Hello,

Our children's museum needs a small humanoid robot with a white head that sits on a bench in the reading corner and reads a booklet. Visitors should see a child about a metre tall, with a dark, open body whose workings show, and white hands and shoes. We need ten a year for our branches. It is a middle-priced exhibit.

It follows the lines with a finger, turns its head at least 60 degrees each way, looks up, leans, waves, and swings its lower legs up by at least 40 degrees. It never has to stand or walk. Each hand should pick up a 150 g object and carry it through a gesture.

The bench is ours: pine, 620 mm long, seat 225 mm above the floor, 222 mm deep and 19 mm thick, with a backrest. You may drill it. Sitting upright, the robot's crown must stay below 850 mm from the floor. The booklet is 280 x 100 mm when open, weighs 60 g, and must stay in its place if the power fails. Children will press on whatever carries it, so allow 20 N down on any corner.

Robot, booklet support and controls together should weigh under 7 kg, so that one person can carry them. Each branch has a 12 V supply limited to 480 W.

It runs indoors in a dry room, eight hours a day, with children close by. An attendant 2 m away must be able to cut all motion at once, and it must not start again until someone resets it. If the power goes, it may slump, but the trunk must not fold down onto the booklet.

Our technicians have ordinary hand tools. A whole arm or leg should come off without taking the trunk apart.

Regards,
Exhibits team

The designer's answer:

**Sitting, not standing**

The robot never stands, and that decides the legs. On one foot, about 4.4 kg would hang at least 70 mm beside the hip: 4.4 x 9.81 x 0.07 = 3.0 N m, held for as long as it stands. A 6 N m servo holds about a third of its stall torque for long, so 2 N m. Standing legs would need bigger hips, and big feet. I bolt the pelvis to the seat on two steel brackets, and the legs only carry themselves.

The gestures give 28 axes: two in the waist, two in the neck, six in each arm including the grip, and six in each leg. At ten robots a year I buy every joint as a 12 V bus servo with its gears, encoder and driver inside. My own gearboxes would mean designing and testing several drives for a few hundred units a year. Six servo classes cover all axes; the 29 servos weigh 2.24 kg.

The booklet could lie in the hands, but then neither hand is free to wave, and limp arms would drop it. It lies on a plywood tray at 350 mm, carried by two posts from the seat, one of them between the thighs. The shoulders are 526 mm above the floor. Each hand needs at most 292 mm to reach its own half of the page, and the arm is 342 mm long to the fingertip.

**What each joint has to hold**

My mass estimates are 0.46 kg an arm, 1.0 kg a leg, 0.3 kg for the head and 1.1 kg for chest and waist.

- Shoulder pitch and roll, arm straight out: 0.46 x 9.81 x 0.17 + 0.15 x 9.81 x 0.30 = 1.21 N m. The servo stalls at 3.4 and holds 1.13, enough for a gesture but not for a long pose.
- Elbow and arm yaw: 0.72 N m even if the whole arm's mass sat halfway along forearm and hand; they hold 0.83.
- Forearm roll: 0.3 kg of hand and load 30 mm off the axis is 0.09 N m; it holds 0.3.
- Waist pitch, leaning 30 degrees with both arms out and loaded: 2.4 N m from the arms and 1.7 from the weight above the waist, about 4.1 in all. One medium servo holds 2, so two share the axis: 4 held, 12 at stall. The full lean with both arms out is just over what they hold, so it is for short gestures only.
- Neck pitch: at most 0.3 x 9.81 x 0.17 = 0.5 N m; it holds 0.83.
- Hip pitch: the whole leg taken at the knee gives 1.0 x 9.81 x 0.2 = 1.96 N m; it holds 2. That is too close for a guessed mass, and a raised shin reaches further out, so the moment must be worked out from weighed parts.
- Hip roll: under 0.6 N m at the 12 degrees that the bench allows; it holds 2.
- Knee: half the leg's mass taken at the ankle gives 1.0 N m; it holds 1.37. The ankle pitch has the same servo and only the foot to move.
- Ankle roll: half a kilo at the shoe's edge is 0.15 N m; the micro servo holds 0.3.

The yaw axes in waist and hips stand upright and see mostly inertia; so does the neck's, which tilts with the trunk.

**Forks, tubes and second bearings**

A link screwed to the horn alone would put every side load on the servo's small output bearing. Most bending joints therefore get a fork of 2 mm 5052 sheet, with the horn on one side and a 6 x 10 mm bearing on the other. Over the 45 mm of a hip fork, a 6 N m side moment becomes 133 N at each end. Bent sheet isn't accurate to a tenth, so only the horn places the fork. The other arm stands 0.5 mm too far out, and its bearing floats on the journal. Shoulder pitch, arm and neck yaw, forearm roll and grip have only the horn. With the arm out sideways, the shoulder's takes 1.21 + 0.61 x 9.81 x 0.044 = 1.47 N m across its axis, to be checked against the servo's data before release.

Between the joints run 6061 tubes, 20 mm in the arms and 22 mm in the legs. They are light, and leg leads can run inside.

**Hips and waist**

Straight above the hip, a 36 mm wide yaw servo would reach 88 mm from the middle, outside the lattice round the pelvis, whose half width is 76 mm. A 1:1 gear pair moves it 30 mm inward. The driven gear is one piece with a steel shaft, in bearings 17 mm apart, which carry 6 / 0.017 = 353 N each at full hip torque. Two milled plates, dowelled together, shut the gears in.

The trunk turns in a 30 x 42 mm bearing in a deck above the waist servo. If the servo's horn also located the trunk, the two would fight over a few tenths. An Oldham coupling passes torque only, and allows 0.6 mm of offset.

None of these servos has a brake. A lug on the waist fork therefore meets rubber pads at 10 degrees back and 30 forward. I estimate 550 N and 4 mm of squeeze in the worst fall, still to be tested.

**One servo for three digits**

Three micro servos side by side take 60 mm; the palm is 53 mm wide. So one drum winds three cords, and each sheave slips at about 22 N. A blocked digit stops and the others close on. Three slipping sheaves ask 3 x 0.09 = 0.27 N m of a servo that holds 0.3. At the clutch's upper limit, 25 N, it is 0.31, so a full grip is for short moments.

**Making ten a year**

No piece repays a mould. Sheet plates, forks and cradles are laser-cut, and bent where needed; the pelvis plates and the waist deck are milled; posts, sockets and hubs are turned. Head, hands, shoes and the open lattices round chest and pelvis are printed in PETG. Head, hands and shoes are printed in white, the lattices in dark grey round black metal, as the brief asks. The widths that pass yaw torque in coupling and hip are held to 0.01 mm a flank and gauged, which costs time on every robot.

**Power, stop and leads**

With every servo at a third of stall, the robot draws 20.8 A. With one whole leg and the waist stalled as well, it draws 39 A, just inside 40 A. The two relays in series are opened by a latching button on a 3 m pendant, and only its reset button closes them. The computer stays on and restarts from the measured pose.

Every servo lead has a connector at each end and no splice. Fused hubs feed legs and waist. The leads that cross the waist are tied on both sides of their loop, so that no plug is pulled.

**Assembly and repair**

The pelvis comes first, then the legs as finished units, each drawn up by one M4 screw. The chest is built aside and lowered into the waist fork. Pelvis lattices, arms, chest lattices and head follow, and the seat brackets go on from below. An arm comes off at its shoulder cradle. For a leg, first the tray and then the robot must leave the bench, as there are under 3 mm below the hip to lower it.

**Check against the brief**

- About a metre tall: met, 976 mm from sole to crown if it stood.
- Following the lines: the page is within reach; how closely the finger keeps to a line is to be tested.
- Crown below 850 mm: met, 767 mm sitting upright.
- Under 7 kg: met on estimate. I budget 5.4 kg; my fuller tally with tray, brackets and pendant is 6.2 kg. To be weighed.
- Head 60 degrees each way: met, 70. Turned aside it can bow less, and the controller must keep the cheek off the chest.
- Looks up, leans, waves: met; the neck tips 20 degrees back, the waist 30 forward, and the shoulder swings the arm up by 150.
- Leg swing of 40 degrees: met, 50 on the bench. Seat, tray and the other leg limit the hip axes to between 13 and 22 degrees of travel.
- 150 g a hand: the arm lifts it. The grip is to be tested: a straight digit gives only (22 x 4.25 - 12) / 66 = 1.2 N at its tip, so the object must be wrapped, not pinched.
- 20 N on a tray corner: met. If one post took it all, 20 x 0.158 = 3.2 N m puts 52 MPa into the 5 mm arm at its countersink; the sheet yields near 190.
- 12 V, 480 W: met in use, 20.8 x 12 = 250 W at a third of stall. All servos stalled at once would want 62 A and put the supply into its limit, so the controller has to cap their torque.
- Stop from 2 m, with reset: met for all driven motion, 3 m lead. Without brakes, raised limbs still sink after a stop, so cutting all motion stays open: either the museum allows the sinking, or those joints need brakes.
- Power failure: the waist stops should keep the trunk off the booklet, with over 60 mm left even 8 degrees past the forward one; the fall onto them is to be tested. The tray has no rim, and a loose booklet weighs 0.6 N against a sagging arm's 4.5 N, so a 5 mm elastic strap over the fold ties it to the tray. Lengthwise only the strap's squeeze holds the booklet, and a test must show that it holds against a limp arm. Head and arms could also touch a child's hand.
- Limbs off whole: met, with the leg's condition above.
- Eight hours a day: to be tested, above all the heat in hips and waist.
- Children close by: not met. Its joints have open gaps that can pinch, and an attendant 2 m away is too late for a caught finger, so it needs a fixed barrier that keeps children's hands off robot and tray, even when a limp head or arm drops. Its height, distance and fixing have to be worked out from the children's reach and the robot's, and agreed with the museum, which expects children to press on the tray. The barrier isn't in the model below, and no robot goes to a reading corner without it.
- Bench and hand tools: met. The seat gets six holes and the backrest two; arms and legs come off with hex keys.
- Price: not costed. Servos and milled parts have to be priced before release, and the museum asked for its limit.

design.py (build123d, millimetres) builds the pieces and their assembly, and ends with product, the parts list, where each made piece names the folder of its shop programs. Part 1 of 5:

FILE: design.py
"""Seated reading humanoid: 28 axes on bus servos, bent forks, tubes and printed shells."""
import math
from collections import namedtuple
from contextlib import contextmanager

from build123d import *


X, Y, Z = Vector(1, 0, 0), Vector(0, 1, 0), Vector(0, 0, 1)  # the robot's left, its back, up
STANDING = (Align.CENTER, Align.CENTER, Align.MIN)
HANGING = (Align.CENTER, Align.CENTER, Align.MAX)
CENTRE = [(0, 0)]


def circle(d, count=4, start=45):
    """Points on a bolt circle."""
    return [(d / 2 * math.cos(math.radians(start + 360 * k / count)), d / 2 * math.sin(math.radians(start + 360 * k / count))) for k in range(count)]


def paired(*points):
    """The points and their mirror images across x = 0."""
    return [(s * x, y) for x, y in points for s in (1, -1)]


# ---------------------------------------------------------------- sizes

PITCH = {2: 0.4, 2.5: 0.45, 3: 0.5, 4: 0.7, 5: 0.8}  # ISO metric coarse
CLEAR = {2: 2.4, 2.5: 2.9, 3: 3.4, 4: 4.5, 5: 5.5}  # ISO 273 medium
HEAD_HOLE = {2: 4.2, 2.5: 5, 3: 6}  # counterbores
SINK = {m: 2.24 * m for m in (2, 3)}  # countersinks for ISO 10642
PILOT = {2.2: 1.8, 2.9: 2.4}  # for thread-forming screws in plastic
LIGHT, SHEET, HEAVY, STOUT, BRACKET_T = 1.5, 2, 3, 4, 5
BEND = {LIGHT: 1.5, SHEET: 2, HEAVY: 4, STOUT: 5, BRACKET_T: 5}  # inside radius
LEAD_IN = 0.3
TIGHT, DOWEL_TIGHT = 0.01, 0.02  # bearing seats (N7) and dowel holes are this much under size

# Bus servos. The output turns about z with the horn on top; the case runs toward -y from its nose.
Servo = namedtuple("Servo", "width length thick nose corner horn circle horn_m case_m face_holes side_holes port_x port_y")
MEDIUM = Servo(40, 61, 41, 14, 8, 28, 22, 2.5, 2.5, paired((15, -20), (15, -42)), [], 16, -31)
SMALL = Servo(36, 51, 36, 12, 8, 22, 16, 2, 2.5, paired((13, -16), (13, -34)), [(y, z) for y in (-16, -34) for z in (10, -10)], 14, -25)
SLIM = SMALL._replace(width=28, length=45, corner=6, face_holes=paired((10, -13), (10, -29)), side_holes=[(y, z) for y in (2, -22) for z in (6, -6)], port_x=10, port_y=-21)
MICRO = Servo(20, 34, 24, 9.5, 2, 16, 12, 2, 2, [(7, -14), (7, -21)], [(4, -4), (-4, -4), (-19, 4), (-19, -4)], 2.8, -17)
# What the cases hold: size, stall torque in N m, degrees a second, grams. The leg and shoulder servos have coreless motors
SERVO_CLASSES = {"Medium": (MEDIUM, 6, 360, 126), "Leg": (SLIM, 4.1, 276, 82), "Shoulder": (SMALL, 3.4, 330, 82), "Small": (SMALL, 2.5, 330, 75), "Slim": (SLIM, 2.5, 330, 65),
                 "Micro": (MICRO, 0.9, 360, 23)}
PROUD, HORN_THICK = 2, 6  # the horn stands this far out of the case
HORN_RECESS, HORN_PILOT = (5, 1), (4.98, 0.8)  # diameter and depth; gears, coupling and drums centre in the horn
END_CIRCLE, CASE_THREAD = 16, 6  # tapped holes in the end of a case
SMALL_END = circle(END_CIRCLE, start=0)  # the small and slim cases have M2.5 here, and M2 between them
BOSS_D, BOSS_H, BOSS_RECESS = 8, 1.6, 1.6  # idler boss on the back
CHANNEL_W, CHANNEL_DEEP = 10, 5  # lead channel across the back
PORT, BOOT = (3.8, 8.4, 4), 3.5  # a keyed socket at each end of its floor; how far a plug stands out of it
HEAD_ROOM = 3  # between a cradle's floor and the case, for the horn screws
CRADLE_PLAY = 0.3  # a cradle is bent this much wider than its case; the screws close the tabs
FORK_PLAY = 0.5  # a fork or stay is this much too wide, on the idler's side; only the horn places it, and the idler floats as far each way on its cap

# Harness. A hub shares a 15 A feed out to fused 5 A outlets; it is measured from the middle between its two screws, which suit the back of a medium servo
BUS_HUB, BUS_HUB_EDGE, BUS_HUB_GRIP, BUS_HUB_SCREWS = (40, 22, 11), 5, 7.5, paired((MEDIUM.face_holes[0][0], 0))
OUTLETS, OUTLET_PITCH, FEED_AT, FEED_PORT, FEED_BOOT = 5, 5.5, 10, (5.3, 11.5, 6), 8  # an MR30 socket in each end
LINE_SOCKET = (5.8, 10.4, 10)  # on a lead's end; it takes a servo plug, and a twin socket two
TIE_W, TIE_T, TIE_HEAD, TIE_HOLE = 2.5, 1, (5, 3.6, 4.7), 3.2

# Ball bearings
Bearing = namedtuple("Bearing", "bore outer width flange flange_t")
IDLER = Bearing(6, 10, 3, 11.2, 0.6)
YAW_BEARING, TOWER_BEARING, WAIST_BEARING = Bearing(15, 24, 5, 24, 0), Bearing(10, 19, 5, 19, 0), Bearing(30, 42, 7, 42, 0)
RING_EDGE = 0.2
CAP_D, CAP_HEAD, CAP_PLAY = 7.5, 1, 0.02
CAP_SHANK = BOSS_RECESS + IDLER.width + 2 * FORK_PLAY  # it is screwed down on the floor of the boss's recess, not on the bearing
DISC_HOLE = 5

# Split rubber grommets: hole, bore, flange. A lead's plug, 9.2 across its corners, passes the bare hole; then the grommet is opened round the lead and pushed in
Grommet = namedtuple("Grommet", "hole bore flange")
FORK_GROMMET, TUBE_GROMMET, GROMMET_LIP, GROMMET_SLIT = Grommet(12, 8, 16), Grommet(10, 7, 14), 2, 0.2

# Forks: reach from the floor to the axis, half width at the floor, tip radius, the axis' offset, and the floor's screws (points, thread).
# In the legs these stand close to the arms, so that the floor doesn't twist.
Fork = namedtuple("Fork", "servo inner t reach half tip crank fixings floor_hole play", defaults=[FORK_PLAY])
CLAMP_SCREWS, ROCKER_SCREWS = paired((14, 7.5), (14, -7.5)), paired((12.5, 8), (12.5, -8))
SHOULDER_FORK = Fork(SMALL, SMALL.thick + 2 * PROUD, SHEET, 21, 12, 12, 0, [(circle(SMALL.circle), 2)], BOSS_D + 0.4)
SHORT_FORK = SHOULDER_FORK._replace(reach=18, fixings=[(circle(SMALL.circle), 2), (ROCKER_SCREWS, 2.5)], floor_hole=0)  # neck and ankles
ELBOW_FORK = SHOULDER_FORK._replace(reach=25, half=10, crank=-5, fixings=[(circle(MICRO.circle), 2)], floor_hole=0)
HIP_FORK = Fork(MEDIUM, MEDIUM.thick + 2 * PROUD, SHEET, 52, 13, 15, 0, [(CLAMP_SCREWS, 3)], FORK_GROMMET.hole)
KNEE_FORK = HIP_FORK._replace(servo=SMALL, inner=SHORT_FORK.inner, reach=30, tip=12, crank=-6)
WAIST_HORNS = 96  # over both waist pitch servos
WAIST_FORK = Fork(MEDIUM, WAIST_HORNS + CRADLE_PLAY, HEAVY, 22, 20, 15, 0, [(circle(MEDIUM.circle), 3)], 0, play=0)
SHOULDER_CRADLE_W, SHOULDER_CRADLE_H = 30, 17
WRIST_CRADLE_W, WRIST_CRADLE_H, WRIST_GAP = 18, 17, 2.5
ANKLE_CRADLE_W, ANKLE_CRADLE_H, ANKLE_SCREWS = 30, 12.5, circle(24)
HIP_GAP, HIP_TAB, HIP_TAB_H = 6, (15.5, 46), 21
STAY_W, STAY_FRONT, STAY_BRIDGE, STAY_DROP, STAY_R, STAY_GRIP = 23, 5.5, 5, 21.3, 3.2, 2.8  # passes under the hip roll servo, from its horn to its idler

# Tubes and their fittings
LEG_TUBE, ARM_TUBE, TUBE_WALL = 22, 20, 1.5
THIGH_TUBE, SHIN_TUBE, UPPER_ARM_TUBE, FOREARM_TUBE = 104, 127, 39, 28
TUBE_HOLE_AT, TUBE_PIN_AT, LEAD_HOLE_AT = 5, 9.5, 22  # dowel or cross screw; cross pin; way out for the lead
CLAMP_FLOOR, CLAMP_SPLIT, CLAMP_PLAY = 4.5, 0.5, 0.02
CLAMP_R, EAR_X, EAR_Y, CLAMP_BACK, PINCH_X = 14, 20.5, 7.5, 9, 16.5
Clamp = namedtuple("Clamp", "height pinches")
FORK_CLAMP, SERVO_CLAMP = Clamp(22, (9.5, 17.5)), Clamp(14, (9.5,))
CLAMP_GRIP, CLAMP_THREAD, CLAMP_BORE = 2, 6, 17  # floor under the heads of its screws; thread; room for the grommet
DOWEL_D, DOWEL_L = 3, 5
REAMED_WALL, SPIGOT_PLAY, SPIGOT_L, SPIGOT_THREAD = 1.25, 0.03, 13, 10  # a tube is reamed for its spigot
TUBE_PIN_D, TUBE_PIN_WALL, TUBE_PIN_SLOT = 3, 0.6, 0.36  # ISO 8752 spring pin as fitted
ARM_SOCKET_D, ANKLE_SOCKET_D, SOCKET_T, SOCKET_GRIP, SOCKET_FLUTE = 25, 30, 4.5, 2, 5
PLUG_T, PLUG_THREAD = 1, 4.5

# Pelvis, in heights above the floor
SPINE_Y, HIP_X, HIP_Z, SEAT_Z = 37, 70, 254, 225
YOKE_UNDER, YOKE_TOP, YOKE_BOSS, YOKE_BOSS_D, YOKE_R, YOKE_HALF, YOKE_GRIP = 53.5, 60, 1.5, 19, 13, 14, 8  # above the hip
FLATS, FLATS_L = 12, 2.8
# The two plates are dowelled together and shut the yaw gears in; floors, gears and bearings are measured from the lower plate's underside
LOWER_T, SERVO_FLOOR, SUMP_FLOOR, LIP, TOWER_D, TOWER_H = 12, 5.5, 2, 1, 23, 12
LIP_W, GEAR_PLAY, SUMP_WALL, HORN_PLAY, YAW_FLOAT, YAW_SERVO_HOLE = 1.25, 0.7, 2.5, 1.5, 0.2, 2.6
PELVIS_CORNERS = [(54, -26, 7), (HIP_X, 0, 19), (62, 34, 7), (28, 52, 6)]
SERVO_WAY, SERVO_WINDOW, PLUG_WINDOW, TOWER_RELIEF = MEDIUM.width + 1, (MEDIUM.width + 3, MEDIUM.length + 3, 3.5), (40, 14, 3.5), (20, 5.5)
LOWER_Z = HIP_Z + YOKE_TOP + YOKE_BOSS - LIP
UPPER_Z = LOWER_Z + LOWER_T
GEAR_FLOOR, TOWER_BEARING_Z = LIP + YAW_BEARING.width, LOWER_T + TOWER_H - LIP - TOWER_BEARING.width
MODULE, TEETH, GEAR_W, BACKLASH = 1, 30, 5, 0.08
GEAR_X, GEAR_Z, GEAR_TIPS = HIP_X - MODULE * TEETH, (GEAR_FLOOR + LOWER_T - GEAR_W) / 2, MODULE * (TEETH + 2)
SHAFT_SHOULDER, SHAFT_NECK, SHAFT_TOP = 17.5, 12, TOWER_BEARING_Z + TOWER_BEARING.width
GEAR_COUNTERBORE = 2.5
POSTS, BRACKET_SCREWS, PLATE_SCREWS, PLATE_DOWELS = paired((34, -24), (28, 52)), paired((17, -18), (17, 8)), paired((66, 20), (66, -20)), paired((45, -24))
CAGE_SCREWS = {-1: paired((54, -28)), 1: paired((64, 29))}  # for the front and the rear lattice
PLATE_THREAD, POST_SEAT = 7.5, 4.5
POST_D, DECK_POST, POST_THREAD = 8, 36.5, 10
POST_PILOT, POST_HOLE, POST_RECESS = (5, 1.8), 5.2, 2.2  # deck and chest posts enter the plates at both ends
DECK_Z, DECK_T, DECK_R, DECK_ARM, DECK_GRIP = UPPER_Z + SHEET + DECK_POST, 8, 26, 5, 4.5
# The waist bearing alone places and carries the trunk. Its outer ring lies between the deck's lip and a retainer, its inner ring between the hub's flange and a collar
DECK_LIP, RETAINER_R, RETAINER_EAR, RETAINER_THREAD = 39, 24, 4, 5.5
HUB_FLANGE_D, HUB_FLANGE_T, HUB_COLLAR = 33.5, 1.5, (36, 30.2, 2.5)
HUB_Z, HUB_H = DECK_Z + DECK_T - WAIST_BEARING.width - HUB_FLANGE_T, HUB_FLANGE_T + WAIST_BEARING.width + HUB_COLLAR[2]
# An Oldham coupling in the hub passes only torque from the horn: the servo may stand 0.6 off the bearing's axis and 0.4 too high or low
COUPLING_OFFSET, COUPLING_FLOAT, DRIVER_Z = 0.6, 0.4, LOWER_Z + SERVO_FLOOR + MEDIUM.thick + PROUD
DRIVER_D, DRIVER_T, DRIVER_GRIP, SLIDER_D, SLIDER_T = 26.5, 4, 1.4, 22, 2  # the heads of the driver's screws lie within its rim
GROOVE_W, GROOVE_DEEP, GROOVE_R, SLIDER_TONGUE, SLIDER_PLAY = 6, 2.5, 2, 2.3, 0.05
FLANK_BAND = 0.01  # plus or minus, on each flank of the coupling and of the hip's flats
WAIST_Z = HUB_Z + HUB_H + WAIST_FORK.t + WAIST_FORK.reach
BRACKET_X, BRACKET_FRONT, SEAT_BOLTS = 2.5, -38, paired((26, -29), (26, -7))
BRACKET_TOP, BRACKET_FOOT, BRACKET_CORNER = (15, 25), (2, 32), 8  # each flange's rear end and width
BRACKET_WINDOW, KEY_HOLE = (56, 16), 6  # in the web; in the foot, for the key of the screw above it
CAGE_Z, CAGE_H, CAGE_HALF, CAGE_FRONT, CAGE_BACK, CAGE_R = UPPER_Z + SHEET, 46.5, (76, 66), -42, 62, 14
CAGE_SKIN, CAGE_SKIN_HALF, CAGE_SLOT = 1.6, 42, (47, 58.5)  # the top is shut where the waist fork sweeps
LATTICE_WALL, BAR, SEAM = 3, 8, 0.5
INLET_AT, INLET_HOLES, INLET_BODY, INLET_FLANGE = (42, CAGE_Z + 16), 21, (8.4, 15.8, 13), (11, 27, 2)  # XT60 panel plug
STOP_AT, STOP_THREAD, STOP_FLANGE, STOP_PANEL, STOP_FRONT, STOP_BACK, STOP_PLUG = (-INLET_AT[0], INLET_AT[1]), 12, 15, 2, 9.5, 10, 35  # GX12 socket of the stop pendant

# Chest, from the waist pitch axis
WAIST_SERVO_X = WAIST_HORNS / 2 - PROUD - MEDIUM.thick / 2
BASE_Z, BASE_T, BASE_HALF, BASE_GRIP = MEDIUM.length - MEDIUM.nose, 8, 46, 5
# The servos have no brake, so the waist pitch has stops, in the gap between its two servos: a lug on the fork runs between two rubber pads under the chest
# The limp trunk rests on the rear pad with 56 N. Falling through the whole range it brings 0.9 J at most, which squeezes the pad by 4 mm (8 degrees) with about 550 N.
WAIST_PITCH = (-10, 30)
LUG_T, LUG_W, LUG_FOOT, LUG_SCREWS, LUG_THREAD, LUG_HOLE = 6, 8, (38, 8), paired((13, 0)), 8, (14, -6)  # the foot's length and height; the hole's diameter and height
STOP_T, STOP_SCREWS, STOP_LEG, STOP_ROOM, STOP_PAD, STOP_PAD_FROM = 8, paired((12, 0)), (3, 7), 1, (10, 18), 20  # a leg's thickness at tip and root; a pad's thickness and length
ANCHOR_AT, ANCHOR_TILT, ANCHOR_W = (43, 27), 35, 7  # an ear behind the stop, to which all leads that cross the waist are tied
SHOULDER_X, SHOULDER_Z = 98, 126
SHOULDER_SERVO_X = SHOULDER_X - (SMALL.length - SMALL.nose) - HEAD_ROOM - SHEET - PROUD - SMALL.thick / 2
NECK_SERVO_Z = SHOULDER_Z + SMALL.nose + 0.5 + SMALL.thick / 2
NECK_Z = NECK_SERVO_Z + SMALL.thick / 2 + PROUD + SHORT_FORK.t + SHORT_FORK.reach
PLATE_Y, PLATE_HALF, PLATE_TOP = SMALL.width / 2, 51, 173
BASE_SCREWS = paired((14, BASE_Z + BASE_T / 2))
LOWER_FIXINGS, UPPER_FIXINGS = paired((40, BASE_Z + BASE_T / 2)), paired((45, 146))
SERVO_SCREWS = [*paired((SHOULDER_SERVO_X + 10, SHOULDER_Z - 16), (SHOULDER_SERVO_X - 10, SHOULDER_Z - 34)), (16, NECK_SERVO_Z + 10), (34, NECK_SERVO_Z - 10)]
LEAD_WINDOW, NECK_PLUG_WINDOW, NECK_FEED_WINDOW = (-16, 158, 30, 16), (21.5, 144, 18, 18), (23, 143, 12, 10)  # x, z, width, height
TWIN_AT = (30, 6, 77)  # a twin socket hangs under each shoulder servo
STANDOFF_D, STANDOFF_L = 4.2, 6
COMPUTER, COMPUTER_Z, COMPUTER_HOLES = (65, 30), 117, paired((29, 11.5), (29, -11.5))  # Raspberry Pi Zero pattern, 58 x 23
SENSOR, SENSOR_AT, SENSOR_HOLES = (26, 26), (18, 75), paired((10, 10))
COMPUTER_PLUGS, COMPUTER_PLUG = {"supply": (-15, 17.5), "sensor": (8, 12.5)}, (7, 6)  # keyed and angled, facing up: place and width; depth and height
BOARD, BOARD_R, BOARD_T, BOARD_Z, BOARD_HOLES = (80, 96), 3, 1.6, 105, paired((36, 32), (36, -44))
BOARD_SOCKETS = {"right leg": (-24.8, 0, -1), "waist": (-8.3, 0, -1), "supply": (8.3, 0, -1), "left leg": (24.8, 0, -1), "left forearm": (-25, 1, 0), "right forearm": (-25, -1, 0),
                 "left shoulder": (-10, 1, 0), "right shoulder": (-10, -1, 0), "computer": (-13, 0, 1), "neck": (-29, 0, 1), "stop": (16, -1, 0)}  # place along an edge; the way it faces, in x and z
RIBS_Z, RIBS_HALF, RIBS_FRONT, RIBS_BACK, RIBS_R = (40, 178), (58, 67), -42, 50, 20
RIB_ROWS = ((55, 93, 32), (103, 142, 35), (151, 172, 36))  # windows: from, to, outer edge
ARM_OPENING, NECK_OPENING, RIB_SEATS = 58, 56, {-1: 0.5, 1: 3.5}

# Hand, from the grip servo's face; the digits point along z and the back of the hand is -y
PALM_HALF, PALM_BACK, PALM_FRONT, PALM_T, PALM_SKIRT = 26.5, -19, 26, 12, 3
DIGIT_W, DIGIT_T, PHALANX, TONGUE, KNUCKLE_R, DIGIT_PLAY = 16, 14, 22, 10, 4, 0.3
FINGER_X, FINGER_Y, THUMB_Y, THUMB_SPLAY, STUB = 17.5, -12, 19, 15, 7
TIP_SLOPE, PAD = ((DIGIT_T / 2, 13), (3, PHALANX)), (12, 7, 1)  # a rubber pad lies on the fingertip's slope
PIN_D, PIN_FREE = 2, 2.1  # hinge pin and its hole in the tongue; the knurl at its end, which cuts into one cheek, is drawn plain
CORD_D, CORD_HOLE, CORD_AT, CORD_WAY = 0.7, 1.1, 4.25, 2.4  # braided polyethylene cord; its arm at a straight knuckle; its slot in the palm
# Each cord winds on a sheave of its own, which the drum turns by friction. Disc springs press sheaves and keyed washers together with 52 N, so a sheave slips at about 90 N mm,
# or 22 N in its cord: a digit may be blocked anywhere, and the others close fully. As the hand opens, a ledge in the palm catches each sheave's lug and sets it back
DRUM_D, DRUM_FLATS, DRUM_FLANGE, DRUM_GRIP, DRUM_THREAD = 5, 4, 18, 2, 6
SHEAVE_D, SHEAVE_T, SHEAVE_PLAY, SHEAVE_LUG, KNOT_AT, KNOT_D, KNOT_SLIT = 7.5, 2, 0.2, 2.2, 4.9, 2.2, 0.8  # the lug's face lies this far from its middle line
CLUTCH_D, CLUTCH_T, CLUTCH_PLAY, CLUTCH_CAP = 12, 0.5, 0.1, (8, 2.7, 0.8)
DISC_SPRING, DISC_SPRINGS, DISC_STACK = (10, 5.2, 0.25), 4, 1.5  # DIN 2093 C, in series: 2.2 high when free
DRUM_H = DRUM_GRIP + 3 * (SHEAVE_T + CLUTCH_T) + DISC_STACK
CLUTCH_BAND = 0.03  # plus or minus, on each sheave's faced thickness and on the drum's stem, which set the disc springs' height
Sheave = namedtuple("Sheave", "layer angle eyelet")  # its place in the stack; where its lug points in the open hand; the shank of the eyelet that meets its cord
SHEAVES = {"second finger": Sheave(0, 78, 7), "first finger": Sheave(1, -135, 4.5), "thumb": Sheave(2, -16, 2.5)}
LUG_LEDGE, PALM_PAD, PALM_DOME = 6, (22, 0.8), (17, 11, 3.9)  # the sides of a three-cornered ledge; diameters and heights of the pad and the low dome over the clutch
GUIDE_D, GUIDE_HOLE, MOUTH, EYELET_D, EYELET_T, EYELET_ROOM = 2.5, 2.6, 5, 4.6, 1, 5  # a cord runs in ceramic only, up to MOUTH from each pin
TIP_EYELET, TIP_TILT = 2.5, 20
# A cord's knot lies deep in a hollow screw in the fingertip, under its slot. A screwdriver sets the cord's length by 3 mm each way, and a dab of varnish locks the screw
CORD_SCREW_M, CORD_SCREW, CORD_SCREW_BORE, CORD_SCREW_SLOT, CORD_SCREW_AT = 5, 6, (2.6, 4), (1, 1.2), 13.5
TIP_INSERT, TIP_INSERT_AT, TIP_INSERT_FLOOR, TIP_MOUTH = (CORD_SCREW_M + 1, CORD_SCREW_M, 10), 16.5, 4.5, 6.6  # the screw runs in a heat-set insert
# A torsion spring on each pin opens the digit, and the three share the cord's travel: turns, degrees of preload. A sleeve on the pin keeps the coil within 0.3 of its place,
# which costs 4 degrees; the straight digit keeps 12 N mm at the root, twice what its weight asks, and 10 at the knuckles
Torsion = namedtuple("Torsion", "turns preload")
TORSION, SPRING_SLEEVE = {"root": Torsion(6, 54), "knuckle": Torsion(7, 54)}, (4, 2.2, 5)
SPRING_WIRE, COIL_D, COIL_PITCH, SPRING_LEG, SPRING_ROOM = 0.6, 5, 0.62, 8, 5.4
FLEX, GRIP_TURN = 80, 210  # a knuckle's range; the drum's turn that lays the fingertips in the palm
CURL = {"root": 36, "knuckle": 60}  # where the springs balance in an empty fist; on the way there the angles are taken as proportional

# Foot, from the ankle roll axis. Only a micro servo fits into the shoe, so the foot turns freely but can't carry the robot
ROCKER_H, ROCKER_R, ROCKER_HALF, ROCKER_L, ROCKER_PAD, ROCKER_GRIP = 22, 9, 16, 26, 5, 4
ROCKER_BOSS = 0.6
ROCKER_POCKET, ROCKER_POCKET_Y, ROCKER_POCKET_FLOOR = (18, 11, 5.2), 13.5, 3  # it is hollowed from behind
FOOT_UPRIGHT = ROCKER_L / 2 + ROCKER_BOSS + FORK_PLAY + IDLER.width - IDLER.flange_t - SHEET
FOOT_HALF, FOOT_TOE, UPRIGHT_R = 26, -78, 9
SOLE_T = 3
SHOE_BOTTOM, SHOE_TOP, TOE_TOP, SHOE_WALL = -13, 12.5, 13.5, 2
SHOE_HEEL, SHOE_INSTEP, SHOE_TOE, SHOE_HALF, HEEL_HALF = 42, -46, -94, 31, 29
SHOE_LEAD, SHOE_LEAD_D = (-8, 27), 10  # hole for the lead
SHOE_SCREWS = paired((22, 3), (13, -66))

# Head, from the neck pitch axis. Rows: height, half width, front, back
HEAD_WALL, FULLNESS = 2.5, 2.2
DOME_Y, DOME_Z, DOME = -11, 93, (76, 72, 77)
SKIRT = [(23, 76, -78, 77), (32, 80, -80, 81), (45, 80, -81, 80), (60, 77.5, -82, 73), (77, 76, -83, 65)]
BRIM_Z, FLAP_Y, FACE_BACK = 100, (-34, -47), -24
FACE = [(2, 9, -55, -36), (5, 23, -62, -18), (12, 41, -68, 4), (25, 57, -73, 28), (42, 66, -75, 46), (64, 69, -76, 54), (84, 70, -77, 55), (105, 70, -77, 55)]
EYE_AT, EYE, EYE_TURN, EYE_DROOP = (32.5, -60, 63), (29, 19), 24, 11
NOSE_TIP, NOSE_H, BROW_Z, MOUTH_Z = 43, 10, 77, 23
FRAME_Z, FRAME_T = SMALL.length - SMALL.nose, 5
TEMPLE_X, TEMPLE_SEAT, TEMPLES = 52, 57, [(-46, 70), (-31, 70)]  # the rear screw lies under the skull's flap
LEDGES, LEDGE, LEDGE_GAP = paired((20, -78), (69, -35)), (16, 16, 6), 0.3  # a knock sets the skull down on the face's rim
NAPE, NAPE_SEAT = (22, 66, 53), 71
WASHER = (6, 2.7, 0.5)  # spreads the load of a screw on the printed frame

# Furnishings
BENCH_X, BENCH_L, BENCH_FRONT, BENCH_BACK, BENCH_H, BENCH_LEAN, SEAT_T, APRON, BENCH_LEG = 8, 620, -105, 117, 540, 6, 19, 48, 36
PLANK_Y, PLANK_GAP = 20, 2
BOOK, BOOK_AT, TRAY_T = (280, 100, 4), (18, -114, 350), 9
TRAY_WINDOWS, TRAY_RAIL, TRAY_WINDOW_R = [(-115, 26), (0, 55), (63, 55)], 17, 8  # middle and width of each; they lighten the tray under the booklet
STRAP_W, STRAP_T, STRAP_Z = 5, 1, 1.25  # an elastic strap over the booklet's fold; it lies this far above the tray, as the pages swell beside the fold
LEAFLET, LEAFLET_AT = (76, 168, 1), Location((188, 22, SEAT_Z), -3)  # it ends at the post's foot
TRAY_POST_D, TRAY_POSTS, TRAY_THREAD, TRAY_SINK = 20, [(125, -38), (0, -65)], 13, 11.2  # the second post stands midway between the thighs
POST_FOOT = (40, CLEAR[5], STOUT)  # over and under the seat
TRAY_ARM_T, TRAY_ARM_R, TRAY_ARM_SCREWS, TRAY_ARM_TURNS = 5, (13, 17), [(45, 0), (95, 0)], (-90, -135)  # an arm on each post reaches under the tray
SEAT_WASHER, PLUG_WAY = (15, 5.3, 1), 40  # the plugs of the supply and the stop pendant come through holes in the bench's back
PENDANT, PENDANT_AT = (50, 110, 44), Pos(400, 380, 0)  # while the robot runs, the attendant holds the stop pendant, out of its reach
MUSHROOM_Y, RESET_Y, COLLAR_H, GLAND_L = 25, -28, 8, 18

LEAN, NECK_TURN, BOW = 4, -1, 19.5
ARM_POSE = {"left": (5, 18, -2, 87, 198, 204), "right": (4, 16, 10, 89, -20, 44)}  # pitch, roll, yaw, elbow, forearm roll, grip
LEG_POSE = {"left": (3, 3.5, 95.5, 90, -12, -3), "right": (3, 0.5, 95.5, 82.5, 3.5, 6)}  # yaw, roll, pitch, knee, ankle pitch, ankle roll


# ---------------------------------------------------------------- features

def holes(plane, points, d, depth=200):
    """Holes from the plane down."""
    with Locations(plane), Locations(*points):
        Cylinder(d / 2, depth, align=HANGING, mode=Mode.SUBTRACT)


def tapped(plane, points, m, depth):
    """Blind threads, with the core hole three pitches deeper."""
    holes(plane, points, m, depth)
    holes(plane, points, m - PITCH[m], depth + 3 * PITCH[m])


def seats(plane, points, d, depth):
    """Bores from the plane down, with a lead-in."""
    holes(plane, points, d, depth)
    with Locations(plane), Locations(*points):
        Cone(d / 2, d / 2 + LEAD_IN, LEAD_IN, align=HANGING, mode=Mode.SUBTRACT)


def countersunk(plane, points, m):
    """Clearance holes from the plane down, for flush screws."""
    with Locations(plane), Locations(*points):
        CounterSinkHole(CLEAR[m] / 2, SINK[m] / 2, counter_sink_angle=90)


def level(z):
    return Plane.XY.offset(z)


def underside(z):
    """Looks down from z; x stays, y is mirrored."""
    return Plane((0, 0, z), x_dir=X, z_dir=-Z)


def flank(x, side=1):
    """Looks along x; its coordinates are y and z on the side +1, -y and z on the side -1."""
    return Plane((side * x, 0, 0), x_dir=Y * side, z_dir=X * side)


def front(y):
    """Looks toward -y; its coordinates are x and z."""
    return Plane((0, y, 0), x_dir=X, z_dir=-Y)


def rear(y):
    """Looks toward +y; its coordinates are -x and z."""
    return Plane((0, y, 0), x_dir=-X, z_dir=Y)


def wrapped(*circles):
    """The outline of a band laid anticlockwise round circles (x, y, radius); radius 0 is a corner."""
    touches = []
    for (x0, y0, r0), (x1, y1, r1) in zip(circles, circles[1:] + circles[:1]):
        a = math.atan2(y1 - y0, x1 - x0) - math.acos((r0 - r1) / math.hypot(x1 - x0, y1 - y0))
        touches.append((a, (x0 + r0 * math.cos(a), y0 + r0 * math.sin(a)), (x1 + r1 * math.cos(a), y1 + r1 * math.sin(a))))
    with BuildSketch() as outline:
        with BuildLine():
            for (x, y, r), (a0, _, arrive), (a1, leave, end) in zip(circles, touches[-1:] + touches[:-1], touches):
                if r:
                    mid = a0 + (a1 - a0) % math.tau / 2
                    ThreePointArc(arrive, (x + r * math.cos(mid), y + r * math.sin(mid)), leave)
                Line(leave, end)
        make_face()
    return outline.sketch


def turned(*profile):
    """A solid of revolution about z through the points (diameter, z)."""
    with BuildPart() as piece:
        with BuildSketch(Plane.XZ):
            Polygon(*[(d / 2, z) for d, z in profile], align=None)
        revolve(axis=Axis.Z)
    return piece.part


def u_bent(inner, t, side_view):
    """Sheet with its floor on z = 0 and a flange bent up on each side, cut to a side view in y and z."""
    with BuildPart() as piece:
        with BuildSketch(Plane.XZ):
            RectangleRounded(inner + 2 * t, 200, BEND[t] + t, align=(Align.CENTER, Align.MIN))
            with Locations((0, t)):
                RectangleRounded(inner, 200, BEND[t], align=(Align.CENTER, Align.MIN), mode=Mode.SUBTRACT)
        extrude(amount=100, both=True)
        extrude(Plane.YZ * side_view, amount=inner, both=True, mode=Mode.INTERSECT)
    return piece.part


def tab(y0, y1, height, r=3):
    """The side view of a plain flange with round corners."""
    return wrapped((y0, 0, 0), (y1, 0, 0), (y1 - r, height - r, r), (y0 + r, height - r, r))


# ---------------------------------------------------------------- bought parts

def tail(servo):
    return servo.length - servo.nose


def servo_threads(servo):
    """Every tapped hole of a case: its face, the points on it, the thread and its depth."""
    m, top, deep = servo.case_m, servo.thick / 2, CASE_THREAD - (servo is MICRO)
    found = [(level(top), servo.face_holes, m, deep)]
    found += [(flank(servo.width / 2, s), [(s * y, z) for y, z in servo.side_holes], m, deep) for s in (1, -1) if servo.side_holes]
    if servo is not MICRO:
        found += [(underside(-top), [(x, -y) for x, y in servo.face_holes], m, deep), (front(-tail(servo)), circle(END_CIRCLE) if servo is MEDIUM else SMALL_END, m, deep),
                  (underside(-top - BOSS_H + BOSS_RECESS), CENTRE, 3, 7)]
    if servo in (SMALL, SLIM):
        found += [(underside(-top), circle(servo.circle), 2, 5), (front(-tail(servo)), circle(END_CIRCLE), 2, 5)]
    return found


def port_outline(port=PORT):
    with BuildSketch() as outline:
        Rectangle(*port[:2])
        chamfer(outline.vertices().group_by(Axis.X)[0], 1)
    return outline.sketch


def keyed_plug(port, boot):
    with BuildPart() as plug:
        extrude(port_outline(port), amount=port[2])
        chamfer(plug.edges().group_by(Axis.Z)[-1], LEAD_IN)
        Box(*port[:2], boot, align=HANGING)
    return plug.part


TWIN_OUTLETS = {side: Pos(side * OUTLET_PITCH / 2, 0) for side in (1, -1)}


def line_socket(*outlets):
    with BuildPart() as socket:
        Box(LINE_SOCKET[0] + OUTLET_PITCH * (len(outlets) - 1), *LINE_SOCKET[1:], align=STANDING)
        fillet(socket.edges().filter_by(Axis.Z), 1)
        for at in outlets:
            extrude(at * port_outline(), amount=PORT[2], mode=Mode.SUBTRACT)
    return socket.part


# A hub's sockets, with z into them
HUB_OUTLETS = [Location(Plane((OUTLET_PITCH * (k - (OUTLETS - 1) / 2), -BUS_HUB_EDGE, BUS_HUB[2] / 2), x_dir=X, z_dir=Y)) for k in range(OUTLETS)]
HUB_FEEDS = {side: Location(Plane((side * BUS_HUB[0] / 2, FEED_AT, BUS_HUB[2] / 2), x_dir=Z, z_dir=X * -side)) for side in (1, -1)}


def make_bus_hub():
    with BuildPart() as hub:
        with BuildSketch():
            with Locations((0, BUS_HUB[1] / 2 - BUS_HUB_EDGE)):
                RectangleRounded(*BUS_HUB[:2], 1)
        extrude(amount=BUS_HUB[2])
        for port, sockets in ((PORT, HUB_OUTLETS), (FEED_PORT, HUB_FEEDS.values())):
            for at in sockets:
                extrude(at * port_outline(port), amount=port[2], mode=Mode.SUBTRACT)
        holes(level(BUS_HUB[2]), BUS_HUB_SCREWS, HEAD_HOLE[2.5], BUS_HUB[2] - BUS_HUB_GRIP)
        holes(level(BUS_HUB[2]), BUS_HUB_SCREWS, CLEAR[2.5])
    return hub.part


def cable_tie(head, *bundle):
    """As it is drawn tight round circles (x, y, radius), with its tail cut off; head is where its head stands, and the angle that it looks in."""
    with BuildPart() as tie:
        extrude(wrapped(*[(x, y, r + TIE_T) for x, y, r in bundle]), amount=TIE_W / 2, both=True)
        with Locations(Location((*head[:2], 0), head[2] - 90)):
            Box(*TIE_HEAD, align=(Align.CENTER, Align.MIN, Align.CENTER))
        extrude(wrapped(*bundle), amount=TIE_HEAD[2], both=True, mode=Mode.SUBTRACT)
    return tie.part


# What the three ties hold: each lead's place beside the chest's ear, behind the middle bar of the rear pelvis lattice, and beside the left rear deck post
CHEST_BUNDLE = {"plus": (5.7, 1.75), "minus": (5.7, -1.75), "left leg": (8.4, 0), "right leg": (-5.5, 1.4), "waist yaw": (-5.9, -1.2), "stop": (-4.6, -2.6)}
PELVIS_BUNDLE, PELVIS_TIE_Z = {"left leg": (2.5, 1.5), "right leg": (-2.5, 1.5), "waist yaw": (0, 1), "stop": (-0.4, 2.4)}, CAGE_Z + 22
POST_BUNDLE, POST_TIE_Z = {"plus": (-5.7, -0.5), "minus": (-5, 2.9)}, DECK_Z - 6


def make_chest_tie():
    return cable_tie((0, ANCHOR_W / 2, 90), (6.5, 0, ANCHOR_W / 2), (-STOP_T / 2, 0, ANCHOR_W / 2))


def make_pelvis_tie():
    return cable_tie((0, 3, 90), (BAR / 2, -LATTICE_WALL, 0), (2.5, 1.5, 1.5), (-2.5, 1.5, 1.5), (-BAR / 2, -LATTICE_WALL, 0))


def make_post_tie():
    return cable_tie((0, -POST_D / 2, -90), (0, 0, POST_D / 2), (*POST_BUNDLE["minus"], 1.7), (*POST_BUNDLE["plus"], 1.7))


def make_disc_spring():
    """As it is pressed."""
    outside, bore, t = DISC_SPRING
    height = DISC_STACK / DISC_SPRINGS
    return turned((bore, 0), (outside, height - t), (outside, height), (bore, t))


def servo_case(servo):
    top = servo.thick / 2
    with BuildPart() as case:
        with BuildSketch() as outline:
            with Locations((0, servo.nose)):
                Rectangle(servo.width, servo.length, align=(Align.CENTER, Align.MAX))
            chamfer(outline.vertices().group_by(Axis.Y)[-1], servo.corner)
            fillet(outline.vertices(), 2)
        extrude(amount=top, both=True)
        chamfer(case.edges().group_by(Axis.Z)[-1] + case.edges().group_by(Axis.Z)[0], 0.5)
        with BuildSketch(level(top - 4), level(3.5 - top)):  # seams of the gear cover and the lid
            Rectangle(200, 200)
            add(offset(outline.sketch, -0.4, mode=Mode.PRIVATE), mode=Mode.SUBTRACT)
        extrude(amount=0.5, mode=Mode.SUBTRACT)
        if servo is MEDIUM:
            for side in (1, -1):
                with BuildSketch(flank(servo.width / 2, side)):  # cooling ribs
                    with Locations((-side * 20, 0)), GridLocations(0, 4.6, 1, 4):
                        SlotOverall(44, 2.6)
                extrude(amount=-2, mode=Mode.SUBTRACT)
                with BuildSketch(flank(servo.width / 2, side)):  # the seam round them
                    with Locations((-side * 20, 0)):
                        RectangleRounded(49, 22, 5)
                        RectangleRounded(47, 20, 4, mode=Mode.SUBTRACT)
                extrude(amount=-0.6, mode=Mode.SUBTRACT)
        holes(level(top), CENTRE, servo.horn + 0.4, HORN_THICK - PROUD + 0.3)
        holes(level(top), CENTRE, 6.05, HORN_THICK + 5)
        with BuildSketch(level(-top)):
            with Locations((0, servo.port_y)):
                Rectangle(servo.width, CHANNEL_W)
        extrude(amount=CHANNEL_DEEP, mode=Mode.SUBTRACT)
        for at in paired((servo.port_x, servo.port_y)):
            extrude(Pos(*at, CHANNEL_DEEP - top) * port_outline(), amount=PORT[2], mode=Mode.SUBTRACT)
        if servo is not MICRO:
            with Locations((0, 0, -top)):
                Cylinder(BOSS_D / 2, BOSS_H, align=HANGING)
            chamfer(case.edges().group_by(Axis.Z)[0], LEAD_IN)
            holes(underside(-top - BOSS_H), CENTRE, IDLER.bore, BOSS_RECESS)
        for plane, points, m, deep in servo_threads(servo):
            holes(plane, points, m, deep)
    return case.part


def horn_holes(servo):
    return circle(servo.circle, 4 if servo is MICRO else 8)


def servo_horn(servo):
    face = servo.thick / 2 + PROUD
    with BuildPart() as horn:
        add(turned((0, face - HORN_THICK - 6), (6, face - HORN_THICK - 6), (6, face - HORN_THICK), (servo.horn, face - HORN_THICK),
                   (servo.horn, face - LEAD_IN), (servo.horn - 2 * LEAD_IN, face), (0, face)))
        holes(level(face), horn_holes(servo), servo.horn_m, HORN_THICK)
        holes(level(face), CENTRE, *HORN_RECESS)
    return horn.part


def outer_ring(b):
    inside = b.outer - 0.3 * (b.outer - b.bore)
    flange = [(b.outer, b.flange_t), (b.flange, b.flange_t), (b.flange, 0)] if b.flange_t else [(b.outer, RING_EDGE), (b.outer - 2 * RING_EDGE, 0)]
    race = (b.outer + b.bore) / 2
    return turned((inside, 0), (inside, b.width / 4), (race, b.width / 4), (race, b.width * 3 / 4), (inside, b.width * 3 / 4), (inside, b.width),
                  (b.outer - 2 * RING_EDGE, b.width), (b.outer, b.width - RING_EDGE), *flange)


def inner_ring(b):
    outside, race = b.bore + 0.3 * (b.outer - b.bore), (b.outer + b.bore) / 2 - 0.05
    return turned((b.bore, RING_EDGE), (b.bore + 2 * RING_EDGE, 0), (outside, 0), (outside, b.width / 4), (race, b.width / 4), (race, b.width * 3 / 4), (outside, b.width * 3 / 4),
                  (outside, b.width), (b.bore + 2 * RING_EDGE, b.width), (b.bore, b.width - RING_EDGE))


CAP_HEADS = {2: (3.8, 2, 1.5), 2.5: (4.5, 2.5, 2), 3: (5.5, 3, 2.5), 4: (7, 4, 3), 5: (8.5, 5, 4)}  # diameter, height, key
BUTTON_HEADS = {2.5: (4.7, 1.4, 1.5), 3: (5.7, 1.65, 2)}
PAN_HEADS = {2.2: (4.2, 1.8, 1.5), 2.9: (5.5, 2.4, 2)}


def make_screw(standard, d, length):
    head, high, key = {"ISO4762": CAP_HEADS, "ISO7380": BUTTON_HEADS, "TAPPING": PAN_HEADS}[standard][d]
    crown = {"ISO4762": [(head, 0.9 * high), (0.92 * head, high)], "ISO7380": [(head, 0.15 * high), (0.82 * head, 0.6 * high), (0.48 * head, high)],
             "TAPPING": [(head, 0.58 * high), (0.66 * head, high)]}[standard]
    tip = [(0.2 * d, -length), (d, 0.8 * d - length)] if standard == "TAPPING" else [(0.76 * d, -length), (d, 0.12 * d - length)]
    with BuildPart() as screw:
        add(turned((0, -length), *tip, (d, 0), (head, 0), *crown, (0, high)))
        with BuildSketch(level(high)):
            if standard == "TAPPING":
                Rectangle(1.3 * key, 0.5)
                Rectangle(0.5, 1.3 * key)
            else:
                RegularPolygon(key / 2, 6, major_radius=False)
        extrude(amount=-0.55 * high, mode=Mode.SUBTRACT)
    return screw.part


def make_countersunk_screw(d, length):
    head = 2.24 * d
    with BuildPart() as screw:
        add(turned((0, -length), (0.76 * d, -length), (d, 0.12 * d - length), (d, (d - head) / 2), (head, 0), (0, 0)))
        with BuildSketch():
            RegularPolygon(0.3 * d, 6, major_radius=False)
        extrude(amount=-0.38 * d, mode=Mode.SUBTRACT)
    return screw.part


def make_pin(d, length):
    return turned((0, 0), (0.8 * d, 0), (d, 0.1 * d), (d, length - 0.1 * d), (0.8 * d, length), (0, length))


def make_spring_pin(length):
    with BuildPart() as pin:
        Cylinder(TUBE_PIN_D / 2, length, align=HANGING)
        chamfer(pin.edges().filter_by(GeomType.CIRCLE), TUBE_PIN_WALL, TUBE_PIN_WALL / 2, reference=pin.faces().filter_by(GeomType.CYLINDER)[0])
        holes(level(0), CENTRE, TUBE_PIN_D - 2 * TUBE_PIN_WALL)
        with Locations((0, -TUBE_PIN_D / 2)):
            Box(TUBE_PIN_SLOT, TUBE_PIN_D, length, align=HANGING, mode=Mode.SUBTRACT)
    return pin.part


def make_sleeve(outside, bore, length):
    return turned((bore, 0), (outside, 0), (outside, length), (bore, length))


def make_insert(outside, m, length):
    return turned((m, 0), (m, -length), (outside, -length), (outside, 0))


def cord_guide(shank, flange=0):
    """A ceramic tube or eyelet with round mouths."""
    with BuildPart() as guide:
        Cylinder(GUIDE_D / 2, shank, align=STANDING)
        if flange:
            with Locations((0, 0, shank)):
                Cylinder(EYELET_D / 2, flange, align=STANDING)
        holes(level(shank + flange), CENTRE, CORD_HOLE)
        fillet(guide.edges().filter_by(GeomType.CIRCLE).group_by(SortBy.RADIUS)[0], 0.5)
    return guide.part


def hexagon_nut(thread, flats, height):
    with BuildPart() as nut:
        with BuildSketch():
            RegularPolygon(flats / 2, 6, major_radius=False)
            Circle(thread / 2, mode=Mode.SUBTRACT)
        extrude(amount=height)
    return nut.part


def make_fork_grommet():
    g = FORK_GROMMET
    with BuildPart() as grommet:
        with Locations((0, 0, GROMMET_LIP / 2), (0, 0, -SHEET - GROMMET_LIP / 2)):
            Cylinder(g.flange / 2, GROMMET_LIP)
        fillet(grommet.edges().filter_by(GeomType.CIRCLE), 0.4 * GROMMET_LIP)
        Cylinder(g.hole / 2, SHEET, align=HANGING)
        holes(level(GROMMET_LIP), CENTRE, g.bore)
        Box(g.flange, GROMMET_SLIT, g.flange, align=(Align.MIN, Align.CENTER, Align.CENTER), mode=Mode.SUBTRACT)
    return grommet.part


def make_tube_grommet():
    """As it bends to the wall of a leg tube; it sits at +y."""
    g, outside = TUBE_GROMMET, LEG_TUBE / 2
    with BuildPart() as grommet:
        with BuildSketch():
            Circle(outside + GROMMET_LIP)
            Circle(outside - TUBE_WALL - GROMMET_LIP, mode=Mode.SUBTRACT)
        extrude(amount=g.flange, both=True)
        with Locations(rear(LEG_TUBE)):
            Cylinder(g.flange / 2, LEG_TUBE, align=HANGING, mode=Mode.INTERSECT)
        with BuildPart(mode=Mode.SUBTRACT):
            add(make_sleeve(LEG_TUBE, LEG_TUBE - 2 * TUBE_WALL, 2 * g.flange).moved(Pos(0, 0, -g.flange)))
            holes(rear(LEG_TUBE), CENTRE, g.hole, LEG_TUBE)
        holes(rear(LEG_TUBE), CENTRE, g.bore, LEG_TUBE)
        Box(GROMMET_SLIT, 2 * LEG_TUBE, g.flange, align=STANDING, mode=Mode.SUBTRACT)
    return grommet.part


def module(size, fixings, parts):
    """A bought circuit board with its larger parts (x, y, length, width, height)."""
    with BuildPart() as board:
        with BuildSketch():
            RectangleRounded(*size, 3)
        extrude(amount=BOARD_T)
        holes(level(BOARD_T), fixings, 2.75)
        for x, y, *box in parts:
            with Locations((x, y, BOARD_T)):
                Box(*box, align=STANDING)
    return board.part


def make_computer():
    plugs = [(x, (COMPUTER[1] - COMPUTER_PLUG[0]) / 2, width, *COMPUTER_PLUG) for x, width in COMPUTER_PLUGS.values()]
    return module(COMPUTER, COMPUTER_HOLES, [(-6, -1, 15, 15, 1.4), (12, 0, 12, 12, 1.8), (-25, 1, 12, 11, 1.4), (-19, -11.5, 11, 7, 3.2),
                                             (9, -12, 7.5, 5.5, 2.7), (21, -12, 7.5, 5.5, 2.7), *plugs])


def make_inertial_sensor():
    return module(SENSOR, SENSOR_HOLES, [(0, 2, 5, 5, 1.2), (7, 2, 3, 1.6, 1), (-7, 1, 3, 3, 1)])


def make_sensor_header():
    with BuildPart() as plug:
        with Locations((0, -9.5, BOARD_T)):
            Box(22, 6, 6, align=STANDING)
        with Locations((0, -9.5, BOARD_T + 6)), GridLocations(2.5, 0, 8, 1):
            Box(1.5, 2, 5.5, align=HANGING, mode=Mode.SUBTRACT)
    return plug.part


def make_inlet():
    with BuildPart() as inlet:
        with BuildSketch():
            RectangleRounded(*INLET_FLANGE[:2], 3)
        extrude(amount=INLET_FLANGE[2])
        Box(*INLET_BODY, align=HANGING)
        with BuildSketch(level(INLET_FLANGE[2])) as mouth:  # keyed by two cut corners
            Rectangle(INLET_BODY[0] - 1.6, INLET_BODY[1] - 1.6)
            chamfer(mouth.vertices().group_by(Axis.Y)[-1], 2)
            with GridLocations(0, 7.2, 1, 2):
                Circle(1.75, mode=Mode.SUBTRACT)
        extrude(amount=-8, mode=Mode.SUBTRACT)
        holes(level(INLET_FLANGE[2]), circle(INLET_HOLES, 2, 90), 2.5)
    return inlet.part


def make_stop_socket():
    """Its flange lies on the panel's back, at z = 0."""
    with BuildPart() as shell:
        add(turned((0, -STOP_BACK), (7, -STOP_BACK), (7, -6.5), (STOP_THREAD, -6.5), (STOP_THREAD, -2), (STOP_FLANGE, -2), (STOP_FLANGE, 0), (STOP_THREAD, 0),
                   (STOP_THREAD, STOP_FRONT), (9.6, STOP_FRONT), (9.6, 1), (0, 1)))
        with Locations((0, 4.8, 1)):  # keyway
            Box(2.2, 1.2, STOP_FRONT, align=STANDING, mode=Mode.SUBTRACT)
    return shell.part


def make_stop_plug():
    """As it sits in the socket."""
    with BuildPart() as plug:
        add(turned((0, 1), (9.3, 1), (9.3, STOP_FRONT), (STOP_THREAD, STOP_FRONT), (STOP_THREAD, 4.5), (STOP_FLANGE, 4.5), (STOP_FLANGE, 13), (13, 13), (13, 24), (9, 27),
                   (9, STOP_PLUG), (0, STOP_PLUG)))
        with Locations((0, 4.5, 1)):  # key
            Box(1.8, 0.9, STOP_FRONT - 1, align=STANDING)
    return plug.part


def make_stop_pendant():
    width, length, height = PENDANT
    with BuildPart() as case:
        Box(*PENDANT, align=STANDING)
        fillet(case.edges(), 6)
        with Locations((0, MUSHROOM_Y, height), (0, RESET_Y, height)):  # collars
            Cylinder(14.5, COLLAR_H, align=STANDING)
        with Locations(front(-length / 2)), Locations((0, height / 2)):  # cable gland
            Cylinder(7.5, GLAND_L, align=STANDING)
    return case.part


def make_stop_head():
    with BuildPart() as head:
        Cylinder(9, 10, align=STANDING)
        with Locations((0, 0, 10)):
            Cylinder(20, 18, align=STANDING)
        fillet(head.edges().group_by(Axis.Z)[-1], 9)
    return head.part

def make_reset_button():
    return turned((0, 0), (22, 0), (22, 1), (20, 2), (0, 2))


BENCH_BOLTS = [(x, y + SPINE_Y) for x, y in SEAT_BOLTS]


def make_bench():
    lean = (BENCH_H - SEAT_Z) * math.tan(math.radians(BENCH_LEAN))
    back = BENCH_BACK + BENCH_LEG
    with BuildPart() as bench:
        with BuildSketch(Plane.YZ):
            Polygon((BENCH_FRONT, SEAT_Z), (BENCH_FRONT, SEAT_Z - APRON), (BENCH_FRONT + SEAT_T, SEAT_Z - APRON), (BENCH_FRONT + SEAT_T, SEAT_Z - SEAT_T),
                    (back, SEAT_Z - SEAT_T), (back, SEAT_Z), (back + lean, BENCH_H), (BENCH_BACK + lean, BENCH_H), (BENCH_BACK, SEAT_Z), align=None)
        extrude(amount=BENCH_L / 2, both=True)
        with Locations((0, (BENCH_FRONT + back) / 2, SEAT_Z)):
            with GridLocations(BENCH_L - BENCH_LEG, back - BENCH_FRONT - BENCH_LEG, 2, 2):
                Box(BENCH_LEG, BENCH_LEG, SEAT_Z, align=HANGING)
            with GridLocations(BENCH_L - SEAT_T, 0, 2, 1):
                Box(SEAT_T, back - BENCH_FRONT, APRON, align=HANGING)
        with Locations((0, PLANK_Y, SEAT_Z)):
            Box(BENCH_L, PLANK_GAP, PLANK_GAP, align=HANGING, mode=Mode.SUBTRACT)
        holes(level(SEAT_Z), [(x - BENCH_X, y) for x, y in BENCH_BOLTS + TRAY_POSTS], CLEAR[5], SEAT_T)
        holes(front(BENCH_BACK), [(x - BENCH_X, z) for x, z in (INLET_AT, STOP_AT)], PLUG_WAY)
    return bench.part


def make_leaflet():
    with BuildPart() as leaflet:
        Box(*LEAFLET, align=STANDING)
    return leaflet.part


def make_booklet():
    width, depth, thick = BOOK
    with BuildPart() as booklet:
        with BuildSketch(Plane.XZ):
            with BuildLine():
                Polyline((width / 2, 1), (width / 2, 0), (-width / 2, 0), (-width / 2, 1))
                for side in (1, -1):
                    ThreePointArc((0, 1), (side * width / 4, thick), (side * width / 2, 1))
            make_face()
        extrude(amount=depth / 2, both=True)
    return booklet.part


# ---------------------------------------------------------------- sheet pieces

def fork_arm(f, side):
    """An arm's outer face."""
    return flank(f.inner / 2 + f.t + f.play * (side < 0), side)


def fork(f):
    """The horn's arm is at +x; the other arm holds the idler bearing, or a second horn."""
    axis, knee = (f.crank, f.t + f.reach), f.t + BEND[f.t] + 0.5
    ring = [(axis[0] + y, axis[1] + z) for y, z in horn_holes(f.servo)]
    with BuildPart() as piece:
        with Locations((-f.play / 2, 0)):
            add(u_bent(f.inner + f.play, f.t, wrapped((-f.half, 0, 0), (f.half, 0, 0), (f.half, knee, 0), (*axis, f.tip), (-f.half, knee, 0))))
        for side in (1, -1):
            arm = fork_arm(f, side)
            if side > 0 or f is WAIST_FORK:
                holes(arm, ring[::2] if f is WAIST_FORK else ring, CLEAR[f.servo.horn_m], f.t)
                holes(arm, [axis], DISC_HOLE, f.t)
            else:
                seats(arm, [(-axis[0], axis[1])], IDLER.outer - TIGHT, f.t)
        for points, m in f.fixings:
            holes(level(f.t), points, CLEAR[m], f.t)
        if f.floor_hole:
            holes(level(f.t), CENTRE, f.floor_hole, f.t)
    return piece.part


def make_short_fork():
    return fork(SHORT_FORK)


def make_shoulder_fork():
    return fork(SHOULDER_FORK)


def make_elbow_fork():
    return fork(ELBOW_FORK)


def make_hip_fork():
    return fork(HIP_FORK)


def make_knee_fork():
    return fork(KNEE_FORK)


FORK_LUG_SCREWS = [(0, y) for y, _ in LUG_SCREWS]


def make_waist_fork():
    with BuildPart() as piece:
        add(fork(WAIST_FORK))
        countersunk(underside(0), FORK_LUG_SCREWS, 3)
    return piece.part


# The lug, the stop and its pads are measured from the waist pitch axis; their x is the robot's y, and their y is up
LUG_TIP, LUG_SOLE = STOP_PAD_FROM + STOP_PAD[1], front(-WAIST_FORK.reach)
LUG_HOLES, STOP_HOLES = ([(x, t / 2) for x, _ in points] for points, t in ((LUG_SCREWS, LUG_T), (STOP_SCREWS, STOP_T)))
STOP_PADS = {angle: Rot(0, 0, -angle) * Pos(side * (LUG_W + STOP_PAD[0]) / 2, STOP_PAD_FROM + STOP_PAD[1] / 2) for side, angle in zip((-1, 1), WAIST_PITCH)}
ANCHOR = Location((*ANCHOR_AT, 0), ANCHOR_TILT)
STOP_TIE_HOLE = [tuple((ANCHOR * Pos(-ANCHOR_W / 2 - TIE_T, 0)).position)[:2]]
BRIDGE_THREAD = BASE_Z - LUG_TIP + 3  # through the bridge


def make_stop_lug():
    sole = -WAIST_FORK.reach
    right = [(LUG_FOOT[0] / 2, sole), (LUG_FOOT[0] / 2, sole + LUG_FOOT[1]), (LUG_W / 2, STOP_PAD_FROM - 3), (LUG_W / 2, LUG_TIP)]
    with BuildPart() as lug:
        with BuildSketch() as outline:
            Polygon(*right, *[(-x, y) for x, y in right[::-1]], align=None)
            fillet(outline.vertices(), 1.5)
        extrude(amount=LUG_T)
        holes(level(LUG_T), [(0, LUG_HOLE[1])], LUG_HOLE[0])
        tapped(LUG_SOLE, LUG_HOLES, 3, LUG_THREAD)
    return lug.part


def make_waist_stop():
    """A leg for each pad hangs from the bridge that is screwed under the chest base."""
    place = lambda frame, x, y: tuple((frame * Pos(x, y)).position)[:2]
    back, ahead = STOP_PADS.values()
    seat, end, roof = STOP_PAD[0] / 2, STOP_PAD[1] / 2 + STOP_ROOM, LUG_TIP + 1.5 * STOP_ROOM
    with BuildPart() as stop:
        with BuildSketch() as outline:
            Polygon(place(ahead, seat, -end), place(ahead, seat + STOP_LEG[1], -end), place(ANCHOR, ANCHOR_W / 2, -5), place(ANCHOR, ANCHOR_W / 2, 5), (PLATE_Y + 1, BASE_Z), (-PLATE_Y - 3, BASE_Z),
                    place(back, -seat - STOP_LEG[1], end + 2), place(back, -seat - STOP_LEG[0], -end), place(back, -seat, -end), place(back, -seat, end),
                    *[place(Rot(0, 0, -angle), 0, roof) for angle in (WAIST_PITCH[0], sum(WAIST_PITCH) / 2, WAIST_PITCH[1])], place(ahead, seat, end), align=None)
            fillet(outline.vertices(), STOP_ROOM)
        extrude(amount=STOP_T)
        holes(level(STOP_T), STOP_TIE_HOLE, TIE_HOLE)
        holes(rear(BASE_Z), STOP_HOLES, 3, BRIDGE_THREAD)
    return stop.part


def make_stop_pad():
    with BuildPart() as pad:
        Box(*STOP_PAD, STOP_T, align=STANDING)
    return pad.part


RETAINER_SCREWS = [tuple(Vector(*at).normalized() * RETAINER_R)[:2] for at in POSTS]  # one on each arm of the deck
